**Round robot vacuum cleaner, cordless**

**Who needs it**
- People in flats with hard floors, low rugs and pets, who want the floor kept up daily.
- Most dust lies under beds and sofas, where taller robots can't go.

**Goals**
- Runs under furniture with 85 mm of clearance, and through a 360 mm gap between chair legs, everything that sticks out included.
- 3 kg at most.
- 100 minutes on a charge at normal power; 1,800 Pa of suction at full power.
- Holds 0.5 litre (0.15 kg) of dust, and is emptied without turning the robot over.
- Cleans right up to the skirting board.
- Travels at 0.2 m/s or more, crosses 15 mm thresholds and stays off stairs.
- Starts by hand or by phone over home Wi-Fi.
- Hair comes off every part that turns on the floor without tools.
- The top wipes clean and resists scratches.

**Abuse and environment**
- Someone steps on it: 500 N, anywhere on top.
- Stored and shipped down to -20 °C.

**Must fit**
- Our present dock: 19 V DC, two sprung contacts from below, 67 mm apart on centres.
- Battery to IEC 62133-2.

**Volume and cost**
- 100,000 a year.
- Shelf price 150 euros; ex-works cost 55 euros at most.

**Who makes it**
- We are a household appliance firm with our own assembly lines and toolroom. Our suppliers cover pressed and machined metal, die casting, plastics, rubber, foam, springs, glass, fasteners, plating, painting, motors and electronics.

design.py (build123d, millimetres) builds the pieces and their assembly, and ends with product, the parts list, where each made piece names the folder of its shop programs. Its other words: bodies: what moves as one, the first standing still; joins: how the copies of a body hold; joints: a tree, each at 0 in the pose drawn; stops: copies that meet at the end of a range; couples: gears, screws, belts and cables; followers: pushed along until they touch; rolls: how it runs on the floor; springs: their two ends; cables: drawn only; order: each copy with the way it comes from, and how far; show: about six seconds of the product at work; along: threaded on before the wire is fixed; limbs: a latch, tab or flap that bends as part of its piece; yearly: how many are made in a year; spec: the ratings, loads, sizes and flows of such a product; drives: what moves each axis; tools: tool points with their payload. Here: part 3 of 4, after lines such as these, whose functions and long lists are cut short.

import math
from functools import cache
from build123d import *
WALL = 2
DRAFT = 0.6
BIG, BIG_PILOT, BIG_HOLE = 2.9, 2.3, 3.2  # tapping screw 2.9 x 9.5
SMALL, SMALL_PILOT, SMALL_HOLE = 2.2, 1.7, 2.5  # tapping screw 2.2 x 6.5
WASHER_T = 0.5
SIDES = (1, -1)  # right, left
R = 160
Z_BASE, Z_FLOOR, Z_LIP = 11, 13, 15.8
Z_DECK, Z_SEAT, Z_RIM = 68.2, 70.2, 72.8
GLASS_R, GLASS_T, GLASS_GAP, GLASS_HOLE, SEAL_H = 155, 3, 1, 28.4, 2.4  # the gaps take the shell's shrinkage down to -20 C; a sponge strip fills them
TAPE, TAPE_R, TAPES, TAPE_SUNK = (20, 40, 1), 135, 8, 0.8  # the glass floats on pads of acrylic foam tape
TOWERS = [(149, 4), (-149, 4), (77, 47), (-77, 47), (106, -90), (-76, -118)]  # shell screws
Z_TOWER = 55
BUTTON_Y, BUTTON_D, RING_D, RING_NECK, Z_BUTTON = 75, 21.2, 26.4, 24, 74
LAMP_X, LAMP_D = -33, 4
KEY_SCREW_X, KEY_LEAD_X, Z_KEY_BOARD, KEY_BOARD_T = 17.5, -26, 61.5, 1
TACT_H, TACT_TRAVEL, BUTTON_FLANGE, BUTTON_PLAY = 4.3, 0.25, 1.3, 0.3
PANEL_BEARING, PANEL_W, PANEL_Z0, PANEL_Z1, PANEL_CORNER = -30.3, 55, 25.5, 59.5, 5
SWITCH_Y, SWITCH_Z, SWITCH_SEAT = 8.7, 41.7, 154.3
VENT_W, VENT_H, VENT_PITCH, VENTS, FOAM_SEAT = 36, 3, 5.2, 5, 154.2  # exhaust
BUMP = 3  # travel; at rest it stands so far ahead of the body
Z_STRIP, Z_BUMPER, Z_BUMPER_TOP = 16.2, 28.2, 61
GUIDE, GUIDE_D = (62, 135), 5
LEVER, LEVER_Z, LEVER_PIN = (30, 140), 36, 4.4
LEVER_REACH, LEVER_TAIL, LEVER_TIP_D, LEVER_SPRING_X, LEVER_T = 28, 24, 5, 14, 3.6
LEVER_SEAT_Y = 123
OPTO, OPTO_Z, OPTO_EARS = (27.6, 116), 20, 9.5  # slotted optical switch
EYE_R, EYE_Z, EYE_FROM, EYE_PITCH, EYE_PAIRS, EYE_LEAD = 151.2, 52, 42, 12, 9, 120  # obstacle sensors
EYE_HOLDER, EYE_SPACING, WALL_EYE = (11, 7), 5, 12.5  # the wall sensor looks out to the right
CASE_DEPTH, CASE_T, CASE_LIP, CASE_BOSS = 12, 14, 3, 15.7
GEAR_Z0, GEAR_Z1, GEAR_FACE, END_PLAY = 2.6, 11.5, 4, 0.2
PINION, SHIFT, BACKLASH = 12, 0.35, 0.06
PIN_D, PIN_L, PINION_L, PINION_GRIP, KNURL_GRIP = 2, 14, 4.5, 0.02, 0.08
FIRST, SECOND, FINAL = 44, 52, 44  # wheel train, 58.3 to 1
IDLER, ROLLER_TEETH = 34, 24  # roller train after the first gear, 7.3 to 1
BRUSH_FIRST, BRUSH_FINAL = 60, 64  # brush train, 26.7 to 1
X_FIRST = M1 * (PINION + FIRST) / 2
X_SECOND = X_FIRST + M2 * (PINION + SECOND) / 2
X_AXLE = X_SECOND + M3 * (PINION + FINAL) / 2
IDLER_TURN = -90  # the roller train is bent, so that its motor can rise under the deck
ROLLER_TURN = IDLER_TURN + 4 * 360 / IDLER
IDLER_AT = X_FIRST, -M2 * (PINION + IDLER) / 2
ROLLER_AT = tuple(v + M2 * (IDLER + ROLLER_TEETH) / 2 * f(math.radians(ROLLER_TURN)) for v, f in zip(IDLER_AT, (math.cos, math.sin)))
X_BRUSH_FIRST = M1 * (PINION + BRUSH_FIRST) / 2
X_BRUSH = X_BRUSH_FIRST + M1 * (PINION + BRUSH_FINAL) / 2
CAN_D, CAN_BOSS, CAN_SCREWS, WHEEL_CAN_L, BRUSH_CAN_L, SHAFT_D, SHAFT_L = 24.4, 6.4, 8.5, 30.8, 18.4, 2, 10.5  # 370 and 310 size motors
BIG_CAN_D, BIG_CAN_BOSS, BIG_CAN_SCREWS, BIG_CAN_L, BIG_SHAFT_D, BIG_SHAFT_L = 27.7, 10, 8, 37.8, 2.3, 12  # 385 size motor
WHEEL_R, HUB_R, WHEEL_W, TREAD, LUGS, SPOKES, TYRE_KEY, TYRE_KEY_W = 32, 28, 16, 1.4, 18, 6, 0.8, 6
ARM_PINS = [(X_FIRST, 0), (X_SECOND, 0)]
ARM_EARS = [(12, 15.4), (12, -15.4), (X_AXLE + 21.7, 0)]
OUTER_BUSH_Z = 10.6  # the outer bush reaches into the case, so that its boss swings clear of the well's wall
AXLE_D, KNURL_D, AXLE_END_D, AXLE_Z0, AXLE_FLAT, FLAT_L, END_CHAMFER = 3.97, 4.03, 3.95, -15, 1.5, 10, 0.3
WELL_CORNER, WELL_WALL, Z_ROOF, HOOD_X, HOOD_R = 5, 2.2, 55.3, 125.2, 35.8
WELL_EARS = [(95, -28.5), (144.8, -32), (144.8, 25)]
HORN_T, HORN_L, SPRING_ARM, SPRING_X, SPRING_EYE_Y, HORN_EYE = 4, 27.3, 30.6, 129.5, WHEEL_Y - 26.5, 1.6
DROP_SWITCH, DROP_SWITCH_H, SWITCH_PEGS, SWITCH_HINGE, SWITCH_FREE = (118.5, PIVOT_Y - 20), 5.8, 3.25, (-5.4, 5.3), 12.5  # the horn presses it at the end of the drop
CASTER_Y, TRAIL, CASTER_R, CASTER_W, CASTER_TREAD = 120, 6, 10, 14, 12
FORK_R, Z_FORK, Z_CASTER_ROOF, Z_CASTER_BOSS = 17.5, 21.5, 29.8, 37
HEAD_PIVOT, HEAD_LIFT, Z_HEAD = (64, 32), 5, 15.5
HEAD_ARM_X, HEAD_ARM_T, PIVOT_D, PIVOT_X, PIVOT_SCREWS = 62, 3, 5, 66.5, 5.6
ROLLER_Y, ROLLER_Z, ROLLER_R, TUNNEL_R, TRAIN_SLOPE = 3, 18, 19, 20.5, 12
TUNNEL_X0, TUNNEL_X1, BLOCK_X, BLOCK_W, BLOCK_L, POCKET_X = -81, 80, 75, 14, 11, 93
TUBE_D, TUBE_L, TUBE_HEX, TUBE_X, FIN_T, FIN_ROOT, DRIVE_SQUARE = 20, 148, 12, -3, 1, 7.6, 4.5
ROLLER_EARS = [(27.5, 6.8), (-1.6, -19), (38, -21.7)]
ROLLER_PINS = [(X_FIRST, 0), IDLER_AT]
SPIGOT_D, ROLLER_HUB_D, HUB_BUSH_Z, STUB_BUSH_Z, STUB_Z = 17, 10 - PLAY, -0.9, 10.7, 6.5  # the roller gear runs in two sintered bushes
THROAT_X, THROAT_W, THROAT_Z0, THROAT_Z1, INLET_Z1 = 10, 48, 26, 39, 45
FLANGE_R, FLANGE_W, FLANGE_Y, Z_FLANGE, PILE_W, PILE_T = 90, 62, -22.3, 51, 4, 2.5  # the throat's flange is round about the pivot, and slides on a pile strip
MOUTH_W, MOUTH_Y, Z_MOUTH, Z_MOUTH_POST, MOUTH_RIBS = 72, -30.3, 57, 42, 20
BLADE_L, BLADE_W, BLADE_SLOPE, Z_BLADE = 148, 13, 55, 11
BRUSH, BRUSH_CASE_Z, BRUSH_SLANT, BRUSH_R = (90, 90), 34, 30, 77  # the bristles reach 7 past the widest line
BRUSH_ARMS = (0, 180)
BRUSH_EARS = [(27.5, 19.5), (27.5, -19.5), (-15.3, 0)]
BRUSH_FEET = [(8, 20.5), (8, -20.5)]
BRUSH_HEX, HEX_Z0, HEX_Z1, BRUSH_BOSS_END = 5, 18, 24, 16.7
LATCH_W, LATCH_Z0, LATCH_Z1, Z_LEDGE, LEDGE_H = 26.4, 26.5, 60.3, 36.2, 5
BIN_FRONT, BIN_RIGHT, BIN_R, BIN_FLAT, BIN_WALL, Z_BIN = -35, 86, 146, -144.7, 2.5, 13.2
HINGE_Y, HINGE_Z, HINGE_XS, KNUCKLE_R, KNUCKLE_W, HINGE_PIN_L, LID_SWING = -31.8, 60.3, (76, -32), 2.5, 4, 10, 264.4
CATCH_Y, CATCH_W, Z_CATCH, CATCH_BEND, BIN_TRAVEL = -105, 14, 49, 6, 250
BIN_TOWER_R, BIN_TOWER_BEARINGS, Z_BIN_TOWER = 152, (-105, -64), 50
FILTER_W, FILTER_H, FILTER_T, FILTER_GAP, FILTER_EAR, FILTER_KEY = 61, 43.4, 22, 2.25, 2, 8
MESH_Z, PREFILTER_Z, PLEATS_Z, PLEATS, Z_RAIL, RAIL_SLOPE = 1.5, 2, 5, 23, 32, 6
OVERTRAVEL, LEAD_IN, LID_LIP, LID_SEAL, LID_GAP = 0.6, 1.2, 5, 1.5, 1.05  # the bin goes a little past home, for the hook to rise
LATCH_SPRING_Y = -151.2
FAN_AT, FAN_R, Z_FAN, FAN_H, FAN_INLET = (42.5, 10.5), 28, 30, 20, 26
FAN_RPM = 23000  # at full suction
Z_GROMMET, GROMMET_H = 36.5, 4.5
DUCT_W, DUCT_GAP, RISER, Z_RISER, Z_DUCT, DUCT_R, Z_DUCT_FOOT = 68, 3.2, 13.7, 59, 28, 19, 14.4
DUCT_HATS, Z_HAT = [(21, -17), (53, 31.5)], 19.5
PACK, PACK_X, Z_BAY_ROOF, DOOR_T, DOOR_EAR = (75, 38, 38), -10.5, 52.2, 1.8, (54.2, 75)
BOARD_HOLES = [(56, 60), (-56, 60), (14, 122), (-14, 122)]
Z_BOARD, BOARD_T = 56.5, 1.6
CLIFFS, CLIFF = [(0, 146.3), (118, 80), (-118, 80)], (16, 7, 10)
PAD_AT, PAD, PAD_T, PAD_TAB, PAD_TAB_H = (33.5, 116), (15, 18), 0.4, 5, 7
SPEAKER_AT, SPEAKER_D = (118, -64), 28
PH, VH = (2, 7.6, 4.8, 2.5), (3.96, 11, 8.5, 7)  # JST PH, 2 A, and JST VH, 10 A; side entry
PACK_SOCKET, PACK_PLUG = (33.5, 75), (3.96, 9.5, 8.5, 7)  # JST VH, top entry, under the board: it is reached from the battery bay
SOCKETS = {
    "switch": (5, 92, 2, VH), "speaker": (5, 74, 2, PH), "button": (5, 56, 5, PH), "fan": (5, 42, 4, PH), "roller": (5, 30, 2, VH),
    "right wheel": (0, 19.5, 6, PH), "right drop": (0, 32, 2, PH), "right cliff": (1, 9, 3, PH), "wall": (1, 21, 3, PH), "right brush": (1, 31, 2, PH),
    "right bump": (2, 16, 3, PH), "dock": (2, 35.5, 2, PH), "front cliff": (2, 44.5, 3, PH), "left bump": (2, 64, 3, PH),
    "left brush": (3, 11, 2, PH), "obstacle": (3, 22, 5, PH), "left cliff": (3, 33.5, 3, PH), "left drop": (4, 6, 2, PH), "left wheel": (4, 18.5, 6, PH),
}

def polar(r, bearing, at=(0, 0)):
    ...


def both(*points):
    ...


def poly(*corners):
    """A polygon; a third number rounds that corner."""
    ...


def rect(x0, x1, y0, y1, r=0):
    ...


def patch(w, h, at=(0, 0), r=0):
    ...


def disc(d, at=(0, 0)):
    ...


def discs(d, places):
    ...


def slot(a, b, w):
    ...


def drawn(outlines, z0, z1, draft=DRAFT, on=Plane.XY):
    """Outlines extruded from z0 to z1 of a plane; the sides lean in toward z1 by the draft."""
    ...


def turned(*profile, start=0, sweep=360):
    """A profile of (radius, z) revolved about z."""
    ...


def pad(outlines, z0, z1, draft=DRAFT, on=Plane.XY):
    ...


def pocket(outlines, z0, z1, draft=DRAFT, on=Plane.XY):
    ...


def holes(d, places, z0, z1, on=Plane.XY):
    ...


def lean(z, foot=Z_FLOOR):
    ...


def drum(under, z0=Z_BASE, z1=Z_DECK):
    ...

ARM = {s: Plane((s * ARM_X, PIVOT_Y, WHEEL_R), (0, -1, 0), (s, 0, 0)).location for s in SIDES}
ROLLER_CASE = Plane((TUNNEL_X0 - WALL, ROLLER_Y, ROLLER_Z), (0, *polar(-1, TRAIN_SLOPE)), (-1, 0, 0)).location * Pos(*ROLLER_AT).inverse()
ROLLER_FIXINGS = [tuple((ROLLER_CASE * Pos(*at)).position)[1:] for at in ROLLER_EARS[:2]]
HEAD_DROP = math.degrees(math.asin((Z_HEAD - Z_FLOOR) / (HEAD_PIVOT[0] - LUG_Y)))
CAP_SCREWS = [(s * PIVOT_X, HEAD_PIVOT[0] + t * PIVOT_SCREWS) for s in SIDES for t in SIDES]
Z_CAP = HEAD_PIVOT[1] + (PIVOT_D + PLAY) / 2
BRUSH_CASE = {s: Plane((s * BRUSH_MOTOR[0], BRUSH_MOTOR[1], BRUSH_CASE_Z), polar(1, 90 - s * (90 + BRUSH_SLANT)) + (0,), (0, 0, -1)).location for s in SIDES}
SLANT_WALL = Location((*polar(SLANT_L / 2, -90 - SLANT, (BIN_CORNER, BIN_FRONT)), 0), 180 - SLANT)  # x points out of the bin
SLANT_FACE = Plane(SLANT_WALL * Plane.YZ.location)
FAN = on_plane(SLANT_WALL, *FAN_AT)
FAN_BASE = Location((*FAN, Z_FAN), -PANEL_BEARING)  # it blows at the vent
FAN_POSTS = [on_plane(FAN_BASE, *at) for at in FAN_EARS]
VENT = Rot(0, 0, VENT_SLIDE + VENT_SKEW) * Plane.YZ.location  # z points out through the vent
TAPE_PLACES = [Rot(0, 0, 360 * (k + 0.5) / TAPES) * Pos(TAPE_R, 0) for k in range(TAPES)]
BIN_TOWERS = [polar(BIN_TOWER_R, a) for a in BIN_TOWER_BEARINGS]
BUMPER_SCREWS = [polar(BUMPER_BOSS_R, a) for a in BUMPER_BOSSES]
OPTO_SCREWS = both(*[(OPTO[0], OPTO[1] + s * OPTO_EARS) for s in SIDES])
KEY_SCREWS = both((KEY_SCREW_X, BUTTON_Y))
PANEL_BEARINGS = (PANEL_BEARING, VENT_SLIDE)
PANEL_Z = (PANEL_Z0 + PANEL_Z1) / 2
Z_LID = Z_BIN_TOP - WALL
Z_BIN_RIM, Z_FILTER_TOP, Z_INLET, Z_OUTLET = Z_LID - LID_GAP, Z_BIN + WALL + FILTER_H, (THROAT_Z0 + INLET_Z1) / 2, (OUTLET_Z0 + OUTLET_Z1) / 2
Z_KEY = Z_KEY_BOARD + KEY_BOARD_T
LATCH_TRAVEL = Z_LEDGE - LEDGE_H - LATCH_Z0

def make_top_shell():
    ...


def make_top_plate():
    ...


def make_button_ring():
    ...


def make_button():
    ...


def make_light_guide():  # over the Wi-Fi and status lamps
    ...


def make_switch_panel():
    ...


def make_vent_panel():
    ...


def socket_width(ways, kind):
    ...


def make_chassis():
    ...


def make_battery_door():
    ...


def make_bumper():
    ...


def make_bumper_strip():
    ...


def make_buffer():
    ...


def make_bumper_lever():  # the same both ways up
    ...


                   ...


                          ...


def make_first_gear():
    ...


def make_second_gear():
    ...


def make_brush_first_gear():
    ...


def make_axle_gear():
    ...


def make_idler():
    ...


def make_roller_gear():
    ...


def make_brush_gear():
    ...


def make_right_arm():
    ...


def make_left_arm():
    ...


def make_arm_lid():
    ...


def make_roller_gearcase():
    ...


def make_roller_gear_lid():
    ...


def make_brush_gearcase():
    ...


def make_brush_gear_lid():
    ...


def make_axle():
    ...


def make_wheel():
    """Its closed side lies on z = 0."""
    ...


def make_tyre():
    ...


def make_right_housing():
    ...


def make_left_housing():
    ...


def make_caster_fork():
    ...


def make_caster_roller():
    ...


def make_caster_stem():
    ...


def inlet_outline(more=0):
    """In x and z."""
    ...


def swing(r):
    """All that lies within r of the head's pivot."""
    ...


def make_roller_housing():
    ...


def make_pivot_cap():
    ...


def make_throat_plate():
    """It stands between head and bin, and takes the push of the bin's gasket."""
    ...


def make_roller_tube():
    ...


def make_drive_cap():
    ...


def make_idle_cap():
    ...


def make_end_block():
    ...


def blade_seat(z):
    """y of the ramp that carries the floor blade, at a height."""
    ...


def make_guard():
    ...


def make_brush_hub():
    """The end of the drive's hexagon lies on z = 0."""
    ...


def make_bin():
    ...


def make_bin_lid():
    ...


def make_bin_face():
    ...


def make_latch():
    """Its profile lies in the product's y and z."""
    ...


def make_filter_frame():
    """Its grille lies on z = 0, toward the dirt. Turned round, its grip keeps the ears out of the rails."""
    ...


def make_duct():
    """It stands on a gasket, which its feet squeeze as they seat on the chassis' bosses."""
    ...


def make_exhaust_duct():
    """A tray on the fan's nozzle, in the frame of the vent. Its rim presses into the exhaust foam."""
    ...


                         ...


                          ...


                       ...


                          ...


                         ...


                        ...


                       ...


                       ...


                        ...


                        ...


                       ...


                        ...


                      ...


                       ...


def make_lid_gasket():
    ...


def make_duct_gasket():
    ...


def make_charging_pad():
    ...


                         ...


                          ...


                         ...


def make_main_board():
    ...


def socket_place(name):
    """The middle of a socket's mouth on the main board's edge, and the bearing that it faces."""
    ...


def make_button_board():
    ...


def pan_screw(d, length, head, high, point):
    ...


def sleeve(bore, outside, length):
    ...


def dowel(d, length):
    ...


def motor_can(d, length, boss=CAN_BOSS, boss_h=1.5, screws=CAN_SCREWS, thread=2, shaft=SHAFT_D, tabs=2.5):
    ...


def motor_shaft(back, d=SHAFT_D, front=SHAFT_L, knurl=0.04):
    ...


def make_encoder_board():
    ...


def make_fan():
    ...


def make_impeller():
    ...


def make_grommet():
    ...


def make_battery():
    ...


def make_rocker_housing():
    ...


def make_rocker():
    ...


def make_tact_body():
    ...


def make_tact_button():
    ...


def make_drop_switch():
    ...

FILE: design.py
def make_drop_lever():
    with BuildPart() as lever:
        pad(rect(0, 10.8, -0.15, 0.15), 1.3, 4.5, 0)
        pad(disc(0.5), 0.65, 5.15, 0)
    return lever.part


def make_opto():
    with BuildPart() as switch:
        pad(slot((0, -OPTO_EARS), (0, OPTO_EARS), 5) - discs(SMALL_HOLE, [(0, s * OPTO_EARS) for s in SIDES]), 0, WALL, 0)
        pad(patch(5, 12), 0, 11, 0)
        pocket(patch(6, 3.4), 11, 3.5, 0)
    return switch.part


def make_cliff_sensor():
    w, d, h = CLIFF
    with BuildPart() as sensor:
        pad(patch(w, d), 0, h, 0)
        pad(discs(4, both((3.5, 0))), 0, -1.2, 0)  # emitter and receiver
    return sensor.part


def eye_pair():
    """Emitter and receiver, each in its own bore of a black holder that lies against the bumper; they look along +x."""
    eyes = [(s * EYE_SPACING / 2, EYE_Z) for s in SIDES]
    with BuildPart() as holder:
        add(drawn(patch(*EYE_HOLDER, (0, EYE_Z)), EYE_R - 0.6, R, 0, Plane.YZ) & drum(WALL))
        holes(3.4, eyes, EYE_R + 1, R, Plane.YZ)
        pad(discs(3, eyes), EYE_R + 1, EYE_R + 4.5, 0, Plane.YZ)
    return holder.part


def make_obstacle_strip():
    low, high, pair = EYE_Z - 5, EYE_Z + 5, eye_pair()
    with BuildPart() as strip:
        add(turned((EYE_R - 0.8, low), (EYE_R, low), (EYE_R, high), (EYE_R - 0.8, high), start=EYE_FROM - 3, sweep=EYE_PITCH * (EYE_PAIRS - 1) + 6))
        add([Rot(0, 0, EYE_FROM + EYE_PITCH * k) * pair for k in range(EYE_PAIRS)])
    return strip.part


def make_wall_sensor():
    with BuildPart() as sensor:
        add(eye_pair())
        pad(patch(EYE_HOLDER[0] + 1, 10, (0, EYE_Z)), EYE_R - 1.4, EYE_R - 0.6, 0, Plane.YZ)
    return sensor.part


def make_throat_seal():
    with BuildPart() as seal:
        pad(inlet_outline(PILE_W) - inlet_outline(), -MOUTH_Y, -FLANGE_Y, 0, Plane.XZ)
        add(swing(FLANGE_R + PILE_T - 0.04) - swing(FLANGE_R - 0.04), mode=Mode.INTERSECT)  # it only brushes the flange, so that the head floats freely
    return seal.part


def socket(ways, kind):
    """With its plug in; the mouth faces +x."""
    wide, (_, deep, high, out) = socket_width(ways, kind), kind
    with BuildPart() as housing:
        pad(rect(-deep, 0, -wide / 2, wide / 2), 0, high, 0)
        pad(rect(0, out, 0.6 - wide / 2, wide / 2 - 0.6), 0.6, high - 0.6, 0)
        pocket(rect(-4, 0, -0.8, 0.8), high, high - 0.6, 0)  # key
    return housing.part


def make_speaker():
    with BuildPart() as speaker:
        add(turned((0, 1.8), (6, 1.8), (12, 0.5), (12, 0), (SPEAKER_D / 2, 0), (SPEAKER_D / 2, 1.2), (11, 3.2), (6.75, 3.2), (6.75, 5), (0, 5)))
    return speaker.part


def make_pleated_filter():
    w, h, deep = FILTER_W - 4.4, FILTER_H - 4.4, FILTER_T - PLEATS_Z
    fold = [((w - 1.6) * (k / PLEATS / 2 - 0.5), 0.1 + (deep - 1.7) * (k % 2)) for k in range(2 * PLEATS + 1)]
    with BuildPart() as element:
        pad(patch(w, h) - patch(w - 2, h - 2), 0, deep, 0)
        pad(poly(*fold, *[(x, z + 1.5) for x, z in reversed(fold)]), -h / 2 + 0.5, h / 2 - 0.5, 0, Plane.XZ)
    return element.part


def make_tuft():
    """As it lies bent on the floor, which is 10 under the hub's zero. Free, it runs straight on and its tip hangs 4 lower."""
    path = (19.5, -2.9, 0.4), (40, -6.6, 0.7), (60, -8.6, 0.95), (BRUSH_R, -8.85, 1.1)  # reach, height and radius of a strand
    with BuildPart() as tuft:
        pad(rect(10, 20, -1.72, 1.72), -1.5, -4, 0)
        for k in (-1.5, -0.5, 0.5, 1.5):
            add(Solid.make_loft([Wire.make_circle(r, Plane((x, k * x * 0.044, z), z_dir=(1, 0, 0))) for x, z, r in path]))
    return tuft.part


def make_bristle_row():
    tufts, r = 25, TUBE_D / 2
    with BuildPart() as row:
        add(turned((r, -TUBE_L / 2), (r + 0.6, -TUBE_L / 2), (r + 0.6, TUBE_L / 2), (r, TUBE_L / 2), start=-38, sweep=76))
        along = [2 * k / (tufts - 1) - 1 for k in range(tufts)]
        add([Rot(0, 0, 27 - 54 * abs(t)) * Solid.make_cone(1.3, 2.4, ROLLER_R - r - 0.2, Plane((r + 0.2, 0, t * (TUBE_L / 2 - 3)), z_dir=(1, 0, 0))) for t in along])
    return row.part


# ---------------------------------------------------------------- assembly
def frame(origin, z_dir, x_dir):
    return Plane(origin, x_dir, z_dir).location


def from_above(places, z, base=Location()):
    return [base * Pos(x, y, z) for x, y in places]


def from_below(places, z, base=Location()):
    return [base * Location((x, y, z), (180, 0, 0)) for x, y in places]


def along_y(x, y, z):
    return Location((x, y, z), (-90, 0, 0))


ARMS, BRUSH_CASES = list(ARM.values()), list(BRUSH_CASE.values())
ROLLER_GEAR = ROLLER_CASE * Location((*ROLLER_AT, 0), ROLLER_TURN + 2 * 360 / ROLLER_TEETH)
ROLL = ROLLER_GEAR * Pos(0, 0, TUNNEL_X0 - WALL - TUBE_X)
BLADE = frame((TUBE_X + 0.25, blade_seat(0), 0), (0, *polar(1, 90 - BLADE_SLOPE)), (1, 0, 0)) * Pos(0, -BLADE_W / 2)  # its edge lies on the floor
CAPS = [ROLL * Pos(0, 0, TUBE_L / 2), ROLL * Location((0, 0, -TUBE_L / 2), (180, 0, 0))]
BLOCK = frame((BLOCK_X, ROLLER_Y, ROLLER_Z), (1, 0, 0), (0, 1, 0))
BRUSH_TURN = 8 * 360 / BRUSH_FINAL
HUBS = [Location((s * BRUSH[0], BRUSH[1], BRUSH_CASE_Z - HEX_Z1), 90 + s * BRUSH_TURN) for s in SIDES]
DROP_SWITCHES = [Location((s * DROP_SWITCH[0], DROP_SWITCH[1], Z_ROOF + DROP_SWITCH_H * (s < 0)), (0, 90 - 90 * s, 0)) for s in SIDES]
ROCKER = Rot(0, 0, PANEL_BEARING) * frame((SWITCH_SEAT, SWITCH_Y, SWITCH_Z), (1, 0, 0), (0, 0, 1))
FORWARD = Pos(0, BUMP, 0)
Z_FILTER = Z_FILTER_TOP - FILTER_H / 2
FILTER = SLANT_FACE.location * Location((0, Z_FILTER, lean(Z_FILTER, Z_BIN) - BIN_WALL), (DRAFT, 0, 0)) * Pos(0, 0, -FILTER_GAP - FILTER_T)
Z_FLAP, FLAP_ROOT = Z_INLET + 3, 7.5
FLAP = Location((THROAT_X, BIN_FRONT - BIN_WALL + lean(Z_FLAP, Z_BIN), Z_FLAP), (90 - DRAFT, 0, 0))
Z_SPRING = WHEEL_R + SPRING_ARM
LEVER_SEATS = both((LEVER[0] + LEVER_SPRING_X, LEVER_SEAT_Y))
WASHER_SEATS = from_above(both(GUIDE), Z_STRIP + WALL + 0.2) + from_above(both(LEVER), LEVER_Z + 3.1) + from_above(FAN_POSTS, Z_GROMMET + GROMMET_H)
MOTOR_SCREWS = [(0, s * CAN_SCREWS) for s in SIDES]
MOUTHS = {name: Location((*socket_place(name)[0], Z_BOARD + BOARD_T), socket_place(name)[1]) for name in SOCKETS}
MOUTHS["battery"] = frame((PACK_SOCKET[0] - PACK_PLUG[2] / 2, PACK_SOCKET[1], Z_BOARD - PACK_PLUG[1]), (1, 0, 0), (0, 0, -1))
BY_WAYS = {ways: [name for name in SOCKETS if SOCKETS[name][2:] == (ways, PH)] for ways in range(2, 7)}
POWER_SOCKETS = [name for name in SOCKETS if SOCKETS[name][3] == VH]

if __name__ == "__main__":
    big, small = pan_screw(BIG, 9.5, 5.5, 2.4, True), pan_screw(SMALL, 6.5, 4.2, 1.83, True)
    m2, m25 = pan_screw(2, 4, 4, 1.6, False), pan_screw(2.5, 4, 5, 2.1, False)
    gear_pin, hinge_pin, washer = dowel(PIN_D, PIN_L), dowel(PIN_D, HINGE_PIN_L), sleeve(3.2, 7, WASHER_T)
    pinion, first_gear, second_gear, axle_gear = make_pinion(), make_first_gear(), make_second_gear(), make_axle_gear()
    arm_lid, axle, wheel, tyre, axle_bush = make_arm_lid(), make_axle(), make_wheel(), make_tyre(), sleeve(4, 8, 4)
    wheel_motor, wheel_shaft = motor_can(CAN_D, WHEEL_CAN_L), motor_shaft(WHEEL_CAN_L + 5)
    encoder, magnet, wheel_spring = make_encoder_board(), sleeve(SHAFT_D - 0.04, 12, 2.5), make_wheel_spring()
    drop_switch, drop_lever = make_drop_switch(), make_drop_lever()
    brush_case, brush_lid, brush_first, brush_gear = make_brush_gearcase(), make_brush_gear_lid(), make_brush_first_gear(), make_brush_gear()
    brush_motor, brush_shaft = motor_can(CAN_D, BRUSH_CAN_L), motor_shaft(BRUSH_CAN_L)
    brush_bush, brush_seal, brush_hub, tuft = sleeve(6, 10, 4), make_brush_seal(), make_brush_hub(), make_tuft()
    fin, bristles, felt = make_roller_fin(), make_bristle_row(), make_felt_washer()
    lever, lever_spring, opto = make_bumper_lever(), make_bumper_spring(), make_opto()
    cliff, contact, grommet = make_cliff_sensor(), make_charging_pad(), make_grommet()
    sockets, power_socket = {ways: socket(ways, PH) for ways in BY_WAYS}, socket(2, VH)
    tape, pivot_cap, roller_bush = make_glass_tape(), make_pivot_cap(), sleeve(3.03, 6, 4)
    assembly = Compound(children=[
        make_chassis(),  # Chassis-1
        make_top_shell(),  # Top shell-1
        *[at * Pos(0, 0, Z_SEAT - TAPE_SUNK) * tape for at in TAPE_PLACES],  # Glass tape
        Pos(0, 0, Z_SEAT - TAPE_SUNK + TAPE[2]) * make_top_plate(),  # Top plate-1
        Pos(0, 0, Z_SEAT - TAPE_SUNK + TAPE[2]) * sleeve(2 * GLASS_R, 2 * (GLASS_R + GLASS_GAP), SEAL_H),  # Glass seal-1
        Pos(0, BUTTON_Y, Z_SEAT - TAPE_SUNK + TAPE[2] + GLASS_T - SEAL_H) * sleeve(RING_D, GLASS_HOLE, SEAL_H),  # Button seal-1

        *[at * big for at in from_below(TOWERS, Z_TOWER - WALL)],  # Shell screw
        Pos(0, BUTTON_Y, Z_DECK) * make_button_ring(),  # Button ring-1
        Pos(0, BUTTON_Y, Z_DECK) * make_button(),  # Button-1
        Pos(LAMP_X, BUTTON_Y, Z_DECK) * make_light_guide(),  # Light guide-1
        Pos(0, BUTTON_Y, Z_KEY_BOARD) * make_button_board(),  # Button board-1
        Pos(0, BUTTON_Y, Z_KEY) * make_tact_body(),  # Tact switch-1
        Pos(0, BUTTON_Y, Z_KEY) * make_tact_button(),  # Tact switch key-1
        *[at * small for at in from_below(KEY_SCREWS, Z_KEY_BOARD)],  # Button board screw
        Rot(0, 0, PANEL_BEARINGS[0]) * make_switch_panel(),  # Switch panel-1
        Rot(0, 0, PANEL_BEARINGS[1]) * make_vent_panel(),  # Vent panel-1
        VENT * Location((0, PANEL_Z, FOAM_SEAT), (180, 0, 0)) * make_exhaust_foam(),  # Exhaust filter foam-1
        ROCKER * make_rocker_housing(),  # Power switch-1
        ROCKER * Location((0, 0, 1), (0, -10, 0)) * make_rocker(),  # Power switch rocker-1

        FORWARD * make_bumper(),  # Bumper-1
        FORWARD * make_bumper_strip(),  # Bumper lower strip-1
        FORWARD * make_buffer(),  # Rubber buffer-1
        FORWARD * make_obstacle_strip(),  # Obstacle sensor strip-1
        FORWARD * Rot(0, 0, WALL_EYE) * make_wall_sensor(),  # Wall sensor-1
        *[at * small for at in from_below(BUMPER_SCREWS, Z_BUMPER - WALL, FORWARD)],  # Bumper screw
        *[Location((s * LEVER[0], LEVER[1], LEVER_Z), (0, 90 - 90 * s, 0)) * lever for s in SIDES],  # Bumper lever
        *[along_y(x, y, LEVER_Z) * lever_spring for x, y in LEVER_SEATS],  # Bumper spring
        *[at * opto for at in from_above(both(OPTO), OPTO_Z)],  # Bump sensor
        *[at * small for at in from_above(OPTO_SCREWS, OPTO_Z + WALL)],  # Bump sensor screw
        *[at * washer for at in WASHER_SEATS],  # Washer
        *[at * Pos(0, 0, WASHER_T) * small for at in WASHER_SEATS],  # Post screw

        ARM[1] * make_right_arm(),  # Right wheel arm-1
        ARM[-1] * make_left_arm(),  # Left wheel arm-1
        *[at * arm_lid for at in ARMS],  # Arm lid
        *[at * small for arm in ARMS for at in from_above(ARM_EARS, CASE_T, arm)],  # Arm screw
        *[at * wheel_motor for at in ARMS],  # Wheel motor
        *[at * wheel_shaft for at in ARMS],  # Wheel motor shaft
        *[at * Pos(0, 0, -WHEEL_CAN_L) * encoder for at in ARMS],  # Encoder board
        *[at * Pos(0, 0, -WHEEL_CAN_L - 4.7) * magnet for at in ARMS],  # Encoder magnet
        *[at * m2 for case in ARMS + BRUSH_CASES for at in from_above(MOTOR_SCREWS, WALL, case)],  # Motor screw
        *[at * Pos(0, 0, GEAR_Z0 - 0.2) * pinion for at in ARMS + BRUSH_CASES],  # Pinion
        *[at * gear_pin for arm in ARMS for at in from_above(ARM_PINS, 0, arm)],  # Gear pin
        *[at * Pos(X_FIRST, 0, 0) * first_gear for at in ARMS + [ROLLER_CASE]],  # First gear
        *[at * Pos(X_SECOND, 0, 0) * second_gear for at in ARMS],  # Second gear
        *[at * Pos(X_AXLE, 0, 0) * axle_gear for at in ARMS],  # Axle gear
        *[at * Pos(X_AXLE, 0, 0) * axle for at in ARMS],  # Axle
        *[at * Pos(X_AXLE, 0, z) * axle_bush for at in ARMS for z in (GEAR_Z0 - END_PLAY - 4, OUTER_BUSH_Z)],  # Axle bush
        *[at * Pos(X_AXLE, 0, AXLE_Z0 - WALL) * wheel for at in ARMS],  # Wheel
        *[at * Pos(X_AXLE, 0, AXLE_Z0 - WALL) * tyre for at in ARMS],  # Tyre
        make_right_housing(),  # Right wheel housing-1
        make_left_housing(),  # Left wheel housing-1
        *[at * big for at in from_above(both(*WELL_EARS), WHEEL_R + WALL)],  # Housing screw
        *[along_y(s * SPRING_X, SPRING_EYE_Y, Z_SPRING) * wheel_spring for s in SIDES],  # Wheel spring
        *[at * drop_switch for at in DROP_SWITCHES],  # Drop switch
        *[at * Location((*SWITCH_HINGE, 0), SWITCH_FREE) * drop_lever for at in DROP_SWITCHES],  # Drop switch lever

        Pos(0, CASTER_Y, 0) * make_caster_fork(),  # Caster fork-1
        Pos(0, CASTER_Y, Z_FORK - 0.1) * make_caster_stem(),  # Caster stem-1
        Location((0, CASTER_Y - TRAIL, CASTER_R), (0, 90, 0)) * make_caster_roller(),  # Caster roller-1
        Location((-10, CASTER_Y - TRAIL, CASTER_R), (0, 90, 0)) * dowel(PIN_D, 20),  # Caster pin-1

        make_roller_housing(),  # Roller housing-1
        *[at * pivot_cap for at in from_above(both((PIVOT_X, HEAD_PIVOT[0])), Z_CAP)],  # Pivot cap
        *[at * small for at in from_above(CAP_SCREWS, Z_CAP + WALL)],  # Head screw
        make_throat_plate(),  # Throat plate-1
        make_throat_seal(),  # Throat seal-1
        ROLLER_CASE * make_roller_gearcase(),  # Roller gearcase-1
        ROLLER_CASE * make_roller_gear_lid(),  # Roller gear lid-1
        *[at * small for at in from_above(ROLLER_EARS, CASE_T, ROLLER_CASE)],  # Roller case screw
        *[Location((TUNNEL_X0 + 0.3 - lean(z, Z_HEAD), y, z), (0, 90, 0)) * small for y, z in ROLLER_FIXINGS],  # Roller case screw
        ROLLER_CASE * motor_can(BIG_CAN_D, BIG_CAN_L, BIG_CAN_BOSS, 2, BIG_CAN_SCREWS, 2.5, BIG_SHAFT_D, 5),  # Roller motor-1
        ROLLER_CASE * motor_shaft(BIG_CAN_L, BIG_SHAFT_D, BIG_SHAFT_L, 0),  # Roller motor shaft-1
        ROLLER_CASE * Pos(0, 0, GEAR_Z0 - 0.2) * make_roller_pinion(),  # Roller pinion-1
        *[ROLLER_CASE * Pos(0, s * BIG_CAN_SCREWS, WALL) * m25 for s in SIDES],  # Roller motor screw
        *[at * gear_pin for at in from_above(ROLLER_PINS, 0, ROLLER_CASE)],  # Gear pin
        ROLLER_CASE * Location((*IDLER_AT, 0), IDLER_TURN) * make_idler(),  # Idler gear-1
        ROLLER_GEAR * make_roller_gear(),  # Roller gear-1
        ROLLER_GEAR * Pos(0, 0, STUB_Z) * dowel(3, 8),  # Roller gear pin-1
        ROLLER_CASE * Pos(*ROLLER_AT, HUB_BUSH_Z) * sleeve(10, 14, 4),  # Roller gear bush-1
        ROLL * make_roller_tube(),  # Roller tube-1
        CAPS[0] * make_drive_cap(),  # Drive cap-1
        CAPS[1] * make_idle_cap(),  # Idle cap-1
        CAPS[1] * Pos(0, 0, -6) * dowel(3, 16),  # Roller pin-1
        *[at * Pos(0, 0, WALL) * felt for at in CAPS],  # Felt washer
        *[ROLL * Rot(0, 0, a) * Location((-FIN_T / 2, (FIN_ROOT + ROLLER_R) / 2, 0), (0, 90, 0)) * fin for a in (0, 180)],  # Roller fin
        *[ROLL * Rot(0, 0, a) * bristles for a in (0, 180)],  # Bristle row
        BLOCK * make_end_block(),  # End block-1
        *[at * roller_bush for at in (BLOCK, ROLLER_CASE * Pos(*ROLLER_AT, STUB_BUSH_Z))],  # Roller bush
        make_guard(),  # Roller guard-1
        BLADE * make_floor_blade(),  # Floor blade-1

        *[at * brush_case for at in BRUSH_CASES],  # Brush gearcase
        *[at * brush_lid for at in BRUSH_CASES],  # Brush gear lid
        *[at * small for case in BRUSH_CASES for at in from_above(BRUSH_EARS, CASE_T, case)],  # Brush case screw
        *[at * small for case in BRUSH_CASES for at in from_below(BRUSH_FEET, 0, case)],  # Brush drive screw
        *[at * brush_motor for at in BRUSH_CASES],  # Brush motor
        *[at * brush_shaft for at in BRUSH_CASES],  # Brush motor shaft
        *[at * Pos(X_BRUSH_FIRST, 0, 0) * gear_pin for at in BRUSH_CASES],  # Gear pin
        *[at * Pos(X_BRUSH_FIRST, 0, 0) * brush_first for at in BRUSH_CASES],  # Brush first gear
        *[BRUSH_CASE[s] * Location((X_BRUSH, 0, 0), -s * BRUSH_TURN) * brush_gear for s in SIDES],  # Brush gear
        *[at * Pos(X_BRUSH, 0, GEAR_Z1 + END_PLAY) * brush_bush for at in BRUSH_CASES],  # Brush bush
        *[at * Pos(X_BRUSH, 0, BRUSH_BOSS_END) * brush_seal for at in BRUSH_CASES],  # Brush seal
        *[at * brush_hub for at in HUBS],  # Brush hub
        *[at * Rot(0, 0, a) * tuft for at in HUBS for a in BRUSH_ARMS],  # Bristle tuft

        SLANT_WALL * make_duct(),  # Duct-1
        SLANT_WALL * Pos(0, 0, Z_FLOOR) * make_duct_gasket(),  # Duct gasket-1
        *[at * small for at in from_above(DUCT_HATS, Z_HAT + WALL, SLANT_WALL)],  # Duct screw
        SLANT_FACE.location * Location((0, Z_OUTLET, DUCT_GAP + lean(Z_OUTLET, Z_DUCT_FOOT)), (DRAFT + 180, 0, 0)) * make_outlet_gasket(),  # Outlet gasket-1
        Location((THROAT_X, MOUTH_Y, Z_INLET), (90, 0, 0)) * make_inlet_gasket(),  # Inlet gasket-1
        Pos(*FAN, Z_DUCT) * make_fan_gasket(),  # Fan gasket-1
        FAN_BASE * make_fan(),  # Fan-1
        FAN_BASE * make_impeller(),  # Fan impeller-1
        VENT * make_exhaust_duct(),  # Exhaust duct-1
        *[at * grommet for at in from_above(FAN_POSTS, Z_GROMMET)],  # Fan grommet

        make_bin(),  # Bin-1
        make_bin_lid(),  # Bin lid-1
        Pos(0, 0, Z_LID - LID_SEAL) * make_lid_gasket(),  # Lid gasket-1
        *[Location((x, HINGE_Y, HINGE_Z), (0, -90 * s, 0)) * hinge_pin for x, s in zip(HINGE_XS, SIDES)],  # Hinge pin
        make_bin_face(),  # Bin face-1
        *[at * small for at in from_below(BIN_TOWERS, Z_BIN_TOWER - WALL)],  # Bin screw
        make_latch(),  # Bin latch-1
        Pos(0, LATCH_SPRING_Y, Z_BIN) * make_latch_spring(),  # Latch spring-1
        FLAP * make_inlet_flap(),  # Inlet flap-1
        FILTER * make_filter_frame(),  # Filter frame-1
        FILTER * Pos(0, 0, MESH_Z) * make_filter_mesh(),  # Filter mesh-1
        FILTER * Pos(0, 0, PREFILTER_Z) * make_prefilter(),  # Foam pre-filter-1
        FILTER * Pos(0, 0, PLEATS_Z) * make_pleated_filter(),  # Pleated filter-1
        FILTER * Pos(0, 0, FILTER_T) * make_filter_gasket(),  # Filter gasket-1

        Pos(PACK_X, DOOR_EAR[1], Z_BASE + DOOR_T) * make_battery(),  # Battery-1
        Pos(PACK_X, DOOR_EAR[1], Z_BAY_ROOF - 2) * make_battery_pad(),  # Battery pad-1
        Pos(0, 0, Z_BASE) * make_battery_door(),  # Battery door-1
        *[at * small for at in from_below(both(DOOR_EAR), Z_BASE)],  # Door screw
        Pos(0, 0, Z_BOARD) * make_main_board(),  # Main board-1
        *[at * small for at in from_above(BOARD_HOLES, Z_BOARD + BOARD_T)],  # Board screw
        MOUTHS["battery"] * socket(3, PACK_PLUG),  # Battery socket-1
        *[MOUTHS[name] * power_socket for name in POWER_SOCKETS],  # Power socket
        *[MOUTHS[name] * sockets[2] for name in BY_WAYS[2]],  # Socket 2 way
        *[MOUTHS[name] * sockets[3] for name in BY_WAYS[3]],  # Socket 3 way
        *[MOUTHS[name] * sockets[4] for name in BY_WAYS[4]],  # Socket 4 way
        *[MOUTHS[name] * sockets[5] for name in BY_WAYS[5]],  # Socket 5 way
        *[MOUTHS[name] * sockets[6] for name in BY_WAYS[6]],  # Socket 6 way
        *[at * cliff for at in from_above(CLIFFS, Z_FLOOR)],  # Cliff sensor
        *[at * contact for at in from_above(both(PAD_AT), Z_BASE - PAD_T)],  # Charging pad
        Pos(*SPEAKER_AT, Z_FLOOR) * make_speaker(),  # Speaker-1
    ])


# ---------------------------------------------------------------- product
def made(folder, material, finish, **more):
    return {"folder": folder, "material": material, "finish": finish, **more}


def bought(name, material, finish, grams, **more):
    return {"bought": name, "material": material, "finish": finish, "grams": grams, **more}


def tapped(pitch_circle, d, pitch):
    return [{"male": False, "d": d, "pitch": pitch, "from": [0, s * pitch_circle, 0], "to": [0, s * pitch_circle, -3]} for s in SIDES]


def n(piece, *numbers):
    return [f"{piece}-{k}" for k in numbers or (1,)]


def ones(*pieces, k=1):
    return [f"{piece}-{k}" for piece in pieces]


def nth(piece, k, count):
    """The k-th set of so many copies."""
    return n(piece, *range(count * (k - 1) + 1, count * k + 1))


def put(copies, way=None, travel=30):
    return {"put": copies} if way is None else {"put": copies, "from": list(way), "travel": travel}


def group(name, *steps):
    return {"group": name, "steps": list(steps)}


def point(place, x=0, y=0, z=0):
    return [round(v, 3) for v in (place * Pos(x, y, z)).position]


def way(place, x=0, y=0, z=1):
    return [round(b - a, 5) for a, b in zip(place.position, (place * Pos(x, y, z)).position)]


def hinge(name, on, at, axis, **more):
    return {"name": name, "type": "hinge", "on": on, "moves": name, "at": list(at), "axis": list(axis), **more}


def slide(name, on, at, axis, travel, start=0, **more):
    return {"name": name, "type": "slide", "on": on, "moves": name, "at": list(at), "axis": list(axis), "range": [start, travel], **more}


def mesh(follows, drive, follower, follower_teeth, driver, driver_teeth):
    return {"follows": follows, "drive": drive, "ratio": -driver_teeth / follower_teeth, "between": [follower, driver]}


UP, DOWN, RIGHT, LEFT, AHEAD, BACK = (0, 0, 1), (0, 0, -1), (1, 0, 0), (-1, 0, 0), (0, 1, 0), (0, -1, 0)
BLACK, GLOSS, WHITE, GREY, RUBBER = "#1e1e21 plastic", "#121215 plastic", "white plastic", "dark grey plastic", "black rubber"
ACETAL, SMALL_SCREW, BIG_SCREW = "acetal (POM)", {"bought": "TAPPING 2.2x6.5"}, {"bought": "TAPPING 2.9x9.5"}
WHEEL_MOTOR, BRUSH_MOTOR_NAME = "brushed DC motor 370, 12 V 3 W, 5600 rpm, double shaft, knurled", "brushed DC motor 310, 12 V 1 W, 4800 rpm, knurled shaft"
ROLLER_MOTOR, BLOWER = "brushed DC motor 385, 12 V 8 W, 9500 rpm", f"brushless fan motor 14.4 V 20 W, {FAN_RPM} rpm, 1800 Pa, with impeller, volute and driver"
ROCKER_NAME, TACT = "KCD1-101 rocker switch, on-off, 10 A", "tactile switch 6 x 6 x 4.3, surface mount, 1.6 N"
MICROSWITCH, BRONZE = "subminiature microswitch with lever, 13 x 6, 3 A", "sintered bronze SINT-A50, oil-soaked"

pieces = {
    "Chassis": made("chassis", "ABS", BLACK),
    "Top shell": made("top_shell", "ABS", BLACK),  # its rim has a hard, UV-cured lacquer
    "Top plate": bought("toughened glass disc 310 x 3, ground edge, painted behind", "glass", "#0b0e17 paint", 562),  # the paint leaves a window over the light guide
    "Glass tape": made("glass_tape", "foam", "grey foam"),
    "Glass seal": bought("self-adhesive closed-cell silicone sponge strip 2.4 x 1.2, 975 long", "rubber", RUBBER, 1.2),
    "Button seal": bought("self-adhesive closed-cell silicone sponge strip 2.4 x 1.2, 89 long", "rubber", RUBBER, 0.1),
    "Button ring": made("button_ring", "ABS", "chrome"),
    "Button": made("button", "ABS", "chrome"),
    "Light guide": made("light_guide", "PC", "clear"),
    "Button board": made("button_board", "FR4", "green"),
    "Tact switch": bought(TACT, "pa6", "black plastic", 0.25),
    "Tact switch key": bought(TACT, "pom", "grey plastic", 0.03),
    "Switch panel": made("switch_panel", "ABS", GLOSS),
    "Vent panel": made("vent_panel", "ABS", GLOSS),
    "Power switch": bought(ROCKER_NAME, "pa66", "black plastic", 2.8),
    "Power switch rocker": bought(ROCKER_NAME, "pa66", "black plastic", 0.9),
    "Obstacle sensor strip": bought("flexible infrared sensor strip, 9 pairs in divided holders, with dock receivers, 3.3 V", "polyimide", "black plastic", 9),
    "Wall sensor": bought("infrared wall sensor module in a divided holder, 3.3 V", "pc", "black plastic", 1),
    "Bumper": made("bumper", "PC", GLOSS),  # black, but it passes infrared
    "Bumper lower strip": made("bumper_strip", "ABS", BLACK),
    "Rubber buffer": made("buffer", "rubber NR", RUBBER),
    "Bumper lever": made("bumper_lever", ACETAL, "black plastic"),
    "Bumper spring": made("bumper_spring", "spring steel", "zinc steel"),
    "Bump sensor": bought("slotted optical sensor with ears, 3.4 mm gap, 3.3 V", "pc", "black plastic", 0.9),
    "Right wheel arm": made("right_arm", "PC-ABS", BLACK),
    "Left wheel arm": made("left_arm", "PC-ABS", BLACK),
    "Arm lid": made("arm_lid", "PC-ABS", BLACK),
    "Wheel motor": bought(WHEEL_MOTOR, "steel", "zinc steel", 50, threads=tapped(CAN_SCREWS, 2, 0.4)),
    "Wheel motor shaft": bought(WHEEL_MOTOR, "steel", "steel", 1.4),
    "Encoder board": bought("Hall encoder board for 370 motor, 3.3 V, 6-way socket", "FR4", "green", 1.6),
    "Encoder magnet": bought("plastic-bonded ferrite ring magnet 12 x 2 x 2.5, 12 poles", "ferrite", "dark grey", 1),
    "Pinion": made("pinion", "brass C360", "brass"),
    "Roller pinion": made("roller_pinion", "brass C360", "brass"),
    "First gear": made("first_gear", ACETAL, WHITE),
    "Second gear": made("second_gear", "PA6", "#e6dfc4 plastic"),
    "Axle gear": made("axle_gear", ACETAL, WHITE),
    "Axle": made("axle", "bolt steel 23MnB4", "blackened steel"),  # hardened: it bears a foot on top of the robot
    "Axle bush": bought("sintered bronze bush 4 x 8 x 4", BRONZE, "bronze", 1),
    "Wheel": made("wheel", "ABS", BLACK),
    "Tyre": made("tyre", "TPE", "#3a3a3c rubber"),
    "Right wheel housing": made("right_housing", "ABS", BLACK),
    "Left wheel housing": made("left_housing", "ABS", BLACK),
    "Wheel spring": made("wheel_spring", "spring steel", "zinc steel"),
    "Drop switch": bought(MICROSWITCH, "pbt", "black plastic", 0.5),
    "Drop switch lever": bought(MICROSWITCH, "stainless steel 301", "stainless steel", 0.1),
    "Caster fork": made("caster_fork", ACETAL, "black plastic"),
    "Caster stem": made("caster_stem", "stainless steel 304", "stainless steel"),
    "Caster roller": made("caster_roller", "PA6", WHITE),
    "Roller housing": made("roller_housing", "ABS", BLACK),
    "Pivot cap": made("pivot_cap", "ABS", BLACK),
    "Throat plate": made("throat_plate", "ABS", BLACK),
    "Throat seal": bought("self-adhesive pile sealing strip 4 x 2.5", "felt", "grey felt", 0.4),
    "Roller gearcase": made("roller_gearcase", "PC-ABS", BLACK),
    "Roller gear lid": made("roller_gear_lid", "PC-ABS", BLACK),
    "Roller motor": bought(ROLLER_MOTOR, "steel", "zinc steel", 74, threads=tapped(BIG_CAN_SCREWS, 2.5, 0.45)),
    "Roller motor shaft": bought(ROLLER_MOTOR, "steel", "steel", 1.5),
    "Idler gear": made("idler", "PA6", "#e6dfc4 plastic"),
    "Roller gear": made("roller_gear", ACETAL, WHITE),
    "Roller gear bush": bought("sintered bronze bush 10 x 14 x 4", BRONZE, "bronze", 2),
    "Roller gear pin": bought("steel pin 3 x 8, knurled at one end", "steel", "steel", 0.45),
    "Roller tube": made("roller_tube", "ABS", GREY),
    "Drive cap": made("drive_cap", "ABS", GREY),
    "Idle cap": made("idle_cap", "ABS", GREY),
    "Felt washer": made("felt_washer", "felt", "grey felt"),
    "Roller fin": made("roller_fin", "rubber NR", "#55585c rubber"),
    "Bristle row": bought("tufted nylon bristle strip 148 x 9, V pattern", "nylon bristle", "black plastic", 4),
    "End block": made("end_block", ACETAL, "#d8b020 plastic"),
    "Roller bush": bought("sintered bronze bush 3 x 6 x 4", BRONZE, "bronze", 0.6),
    "Roller guard": made("guard", "ABS", GREY),
    "Floor blade": made("floor_blade", "rubber NR", RUBBER),
    "Brush gearcase": made("brush_gearcase", "PC-ABS", BLACK),
    "Brush gear lid": made("brush_gear_lid", "PC-ABS", BLACK),
    "Brush motor": bought(BRUSH_MOTOR_NAME, "steel", "zinc steel", 29, threads=tapped(CAN_SCREWS, 2, 0.4)),
    "Brush motor shaft": bought(BRUSH_MOTOR_NAME, "steel", "steel", 0.8),
    "Brush first gear": made("brush_first_gear", ACETAL, WHITE),
    "Brush gear": made("brush_gear", "PA6", "#e6dfc4 plastic"),
    "Brush bush": bought("sintered bronze bush 6 x 10 x 4", BRONZE, "bronze", 1.3),
    "Brush seal": made("brush_seal", "felt", "grey felt"),
    "Brush hub": made("brush_hub", "PA6", BLACK),
    "Bristle tuft": bought("nylon bristle tuft 67 long, with ferrule", "nylon bristle", "black plastic", 0.5),
    "Duct": made("duct", "ABS", BLACK),
    "Duct gasket": made("duct_gasket", "foam", "dark grey foam"),
    "Outlet gasket": made("outlet_gasket", "foam", "dark grey foam"),
    "Inlet gasket": made("inlet_gasket", "foam", "dark grey foam"),
    "Fan gasket": made("fan_gasket", "foam", "dark grey foam"),
    "Fan": bought(BLOWER, "pbt", "grey plastic", 85),
    "Fan impeller": bought(BLOWER, "pbt", WHITE, 18),
    "Fan grommet": bought("anti-vibration fan grommet 9 x 4.5", "rubber", RUBBER, 0.2),
    "Exhaust duct": made("exhaust_duct", "ABS", BLACK),
    "Exhaust filter foam": made("exhaust_foam", "foam", "dark grey foam"),
    "Bin": made("bin", "ABS", "clear"),
    "Bin lid": made("bin_lid", "ABS", "clear"),
    "Lid gasket": made("lid_gasket", "foam", "dark grey foam"),
    "Bin face": made("bin_face", "ABS", BLACK),
    "Bin latch": made("latch", ACETAL, "#232326 plastic"),
    "Latch spring": made("latch_spring", "spring steel", "zinc steel"),
    "Inlet flap": made("inlet_flap", "rubber NR", RUBBER),
    "Filter frame": made("filter_frame", "ABS", GREY),
    "Filter mesh": made("filter_mesh", "fabric", "white fabric"),
    "Filter gasket": made("filter_gasket", "foam", "dark grey foam"),
    "Foam pre-filter": made("prefilter", "foam", "dark grey foam"),
    "Pleated filter": bought("pleated HEPA filter element 57 x 39 x 17, 0.025 m2", "filter paper", "white", 6),
    "Battery": bought("lithium-ion battery pack 14.4 V 2600 mAh, four 18650 cells, with protection board and thermistor", "lithium-ion cells", "blue plastic", 200),
    "Battery pad": made("battery_pad", "foam", "dark grey foam"),
    "Battery door": made("battery_door", "ABS", BLACK),
    "Main board": made("main_board", "FR4", "green"),
    "Cliff sensor": bought("infrared cliff sensor module, 3.3 V", "pc", "#30242c plastic", 1.6),
    "Charging pad": made("charging_pad", "brass C260", "nickel"),
    "Speaker": bought("mylar speaker 28 mm, 8 ohm 0.5 W", "steel", "zinc steel", 5.5),
    **{f"Socket {ways} way": bought(f"JST PH connector, {ways}-way side-entry socket with plug, 2 A", "pa66", "#f2efe4 plastic", 0.12 * ways) for ways in BY_WAYS},
    "Power socket": bought("JST VH connector, 2-way side-entry socket with plug, 10 A", "pa66", "#f2efe4 plastic", 1.3),
    "Battery socket": bought("JST VH connector, 3-way top-entry socket with plug, 10 A", "pa66", "#f2efe4 plastic", 1.8),
    "Washer": {"bought": "ISO7089 M3"},
    "Gear pin": bought("steel pin 2 x 14, knurled at one end", "steel", "steel", 0.35),
    "Hinge pin": bought("knurled steel hinge pin 2 x 10", "steel", "zinc steel", 0.25),
    "Caster pin": bought("steel pin 2 x 20, knurled in the middle", "steel", "zinc steel", 0.5),
    "Roller pin": bought("steel pin 3 x 16, knurled at one end", "steel", "steel", 0.9),
    "Motor screw": {"bought": "ISO7045 M2x4"},  # all motor screws have a locking patch on the thread
    "Roller motor screw": {"bought": "ISO7045 M2.5x4"},
    **{f"{use} screw": BIG_SCREW for use in ("Shell", "Housing")},
    **{f"{use} screw": SMALL_SCREW for use in ("Button board", "Bumper", "Bump sensor", "Post", "Arm", "Head", "Roller case", "Brush case", "Brush drive", "Duct", "Bin", "Door", "Board")},
}

bodies = {
    "frame": ["Chassis-1"],
    "bumper": ones("Bumper", "Bumper lower strip", "Rubber buffer", "Obstacle sensor strip", "Wall sensor") + nth("Bumper screw", 1, 6),
    "caster": ["Caster fork-1"],
    "caster roller": ones("Caster roller", "Caster pin"),
    "head": ones("Roller housing", "Roller gearcase", "Roller gear lid", "Roller gear bush", "Roller motor", "End block", "Roller guard", "Floor blade")
    + n("Roller bush", 1, 2) + n("Gear pin", 5, 6) + n("Roller motor screw", 1, 2) + nth("Roller case screw", 1, 5),
    "roller": ones("Roller gear", "Roller gear pin", "Roller tube", "Drive cap", "Idle cap", "Roller pin") + n("Felt washer", 1, 2) + n("Roller fin", 1, 2) + n("Bristle row", 1, 2),
    "roller idler": ["Idler gear-1"],
    "roller first gear": ["First gear-3"],
    "roller motor": ["Roller motor shaft-1", "Roller pinion-1"],
    "fan": ["Fan impeller-1"],
    "bin": ones("Bin", "Bin face", "Latch spring", "Inlet flap", "Filter frame", "Filter mesh", "Foam pre-filter", "Pleated filter", "Filter gasket") + n("Hinge pin", 1, 2) + n("Bin screw", 1, 2),
    "lid": ones("Bin lid", "Lid gasket"),
    "latch": ["Bin latch-1"],
    "button": ones("Button", "Tact switch key"),
    "rocker": ["Power switch rocker-1"],
}
joints = [
    slide("bumper", "frame", (0, GUIDE[1], Z_STRIP + 1), BACK, BUMP),  # its slots also let it yaw a little, so a blow at one side works that side's lever first
    hinge("caster", "frame", (0, CASTER_Y, Z_CASTER_ROOF + 5), UP),
    hinge("caster roller", "caster", (0, CASTER_Y - TRAIL, CASTER_R), LEFT),
    hinge("head", "frame", (0, *HEAD_PIVOT), LEFT, range=[-HEAD_DROP, HEAD_LIFT], holds_by="load", lifted=True),  # the floor carries it
    *[hinge(name, "head", point(ROLLER_CASE, *at, 5), LEFT) for name, at in (("roller", ROLLER_AT), ("roller idler", IDLER_AT), ("roller first gear", (X_FIRST, 0)), ("roller motor", (0, 0)))],
    hinge("fan", "frame", (*FAN, Z_FAN + FAN_H + 5), UP),
    slide("bin", "frame", (0, -90, Z_BIN), BACK, BIN_TRAVEL, -OVERTRAVEL, comes_out=True, after={"latch": LATCH_TRAVEL}, holds_by=["Bin latch-1", "Top shell-1"]),
    hinge("lid", "bin", (sum(HINGE_XS) / 2, HINGE_Y, HINGE_Z), LEFT, range=[0, LID_SWING], after={"latch": LATCH_TRAVEL, "bin": BIN_TRAVEL, "lid catch": CATCH_BEND},
          holds_by=["Bin lid-1", "Bin-1"], lifted=True),  # only the bin is lifted, to be emptied
    slide("latch", "bin", (0, LATCH_SPRING_Y, Z_LEDGE), DOWN, LATCH_TRAVEL),
    slide("button", "frame", (0, BUTTON_Y, Z_SEAT), DOWN, TACT_TRAVEL, -BUTTON_PLAY, holds_by=["Tact switch key-1", "Tact switch-1"]),  # in its play above 0 it leaves the key behind
    hinge("rocker", "frame", point(ROCKER, z=1), way(ROCKER, 0, 1, 0), range=[0, 20], holds_by=["Power switch rocker-1", "Power switch-1"]),
]
stops = [
    {"joint": "bumper", "at": 0, "between": ["Bumper lower strip-1", "Chassis-1"]},
    {"joint": "bumper", "at": BUMP, "between": ["Bumper lower strip-1", "Chassis-1"]},
    {"joint": "head", "at": -HEAD_DROP, "between": ["Roller housing-1", "Chassis-1"]},
    {"joint": "head", "at": HEAD_LIFT, "between": ["Roller housing-1", "Top shell-1"]},
    {"joint": "bin", "at": -OVERTRAVEL, "between": ["Bin-1", "Chassis-1"]},
    {"joint": "lid", "at": 0, "between": ["Bin lid-1", "Bin-1"]},
    {"joint": "lid", "at": LID_SWING, "between": ["Bin lid-1", "Bin-1"]},
    {"joint": "latch", "at": 0, "between": ["Bin latch-1", "Bin face-1"]},
    {"joint": "latch", "at": LATCH_TRAVEL, "between": ["Bin latch-1", "Bin face-1"]},
    {"joint": "button", "at": -BUTTON_PLAY, "between": ["Button-1", "Button ring-1"]},
    {"joint": "button", "at": TACT_TRAVEL, "between": ["Tact switch key-1", "Tact switch-1"]},
]
couples = [
    mesh("roller idler", "roller", "Idler gear-1", IDLER, "Roller gear-1", ROLLER_TEETH),
    mesh("roller first gear", "roller idler", "First gear-3", PINION, "Idler gear-1", IDLER),
    mesh("roller motor", "roller first gear", "Roller pinion-1", PINION, "First gear-3", FIRST),
]
drives = [
    {"joint": "roller", "by": ones("Roller motor", "Roller motor shaft"), "rated": 0.045, "peak": 0.25, "speed": 6960},
    {"joint": "fan", "by": ones("Fan", "Fan impeller"), "rated": 0.0065, "peak": 0.009, "speed": 6 * FAN_RPM},
]

springs = [{"copy": "Latch spring-1", "from": ["bin", [0, LATCH_SPRING_Y, Z_BIN]], "to": ["latch", [0, LATCH_SPRING_Y, Z_LEDGE - 2.2]]}]
followers = []
joins = [[f"{a}-1", f"{b}-1", how] for a, b, how in (
    ("Button ring", "Top shell", "glue"), ("Light guide", "Top shell", "glue"), ("Glass seal", "Top plate", "glue"), ("Button seal", "Top plate", "glue"), ("Tact switch", "Button board", "solder"), ("Switch panel", "Top shell", "weld"),
    ("Vent panel", "Top shell", "weld"), ("Power switch", "Switch panel", "snap"), ("Obstacle sensor strip", "Bumper", "glue"), ("Wall sensor", "Bumper", "glue"),
    ("Rubber buffer", "Bumper lower strip", "glue"), ("Caster stem", "Chassis", "snap"), ("Caster pin", "Caster roller", "press"),
    ("Drive cap", "Roller tube", "glue"), ("Idle cap", "Roller tube", "glue"), ("Roller pin", "Idle cap", "press"), ("Roller bush", "End block", "press"),
    ("Roller gear pin", "Roller gear", "press"), ("Roller gear bush", "Roller gearcase", "press"), ("Felt washer", "Drive cap", "glue"), ("Roller guard", "Roller housing", "snap"),
    ("Floor blade", "Roller guard", "glue"), ("Throat seal", "Throat plate", "glue"), ("Inlet gasket", "Throat plate", "glue"), ("Outlet gasket", "Duct", "glue"),
    ("Duct gasket", "Chassis", "glue"), ("Fan gasket", "Duct", "glue"), ("Exhaust duct", "Fan", "glue"), ("Exhaust filter foam", "Vent panel", "glue"), ("Inlet flap", "Bin", "glue"),
    ("Lid gasket", "Bin lid", "glue"), ("Filter mesh", "Filter frame", "glue"), ("Pleated filter", "Filter frame", "glue"), ("Filter gasket", "Filter frame", "glue"),
    ("Filter frame", "Bin", "rests"), ("Battery pad", "Chassis", "glue"), ("Speaker", "Chassis", "glue"))]
joins += [["Felt washer-2", "Idle cap-1", "glue"], ["Roller pinion-1", "Roller motor shaft-1", "press"], ["Roller bush-2", "Roller gear lid-1", "press"]]
joins += [[copy, holder, how] for copies, holder, how in (
    (n("Roller fin", 1, 2) + n("Bristle row", 1, 2), "Roller tube-1", "glue"), (n("Hinge pin", 1, 2), "Bin-1", "press"),
    (nth("Glass tape", 1, TAPES), "Top shell-1", "glue"), (nth("Glass tape", 1, TAPES), "Top plate-1", "glue"), (n("Gear pin", 5, 6), "Roller gearcase-1", "press"),
    (n("Cliff sensor", 1, 2, 3), "Chassis-1", "snap"), (n("Charging pad", 1, 2), "Chassis-1", "glue"), (n("Fan grommet", 1, 2, 3), "Fan-1", "snap")) for copy in copies]
SOCKET_COPIES = [f"Socket {ways} way-{k + 1}" for ways, names in BY_WAYS.items() for k in range(len(names))] + n("Power socket", 1, 2)
joins += [[copy, "Main board-1", "solder"] for copy in SOCKET_COPIES + ["Battery socket-1"]]
modules = []
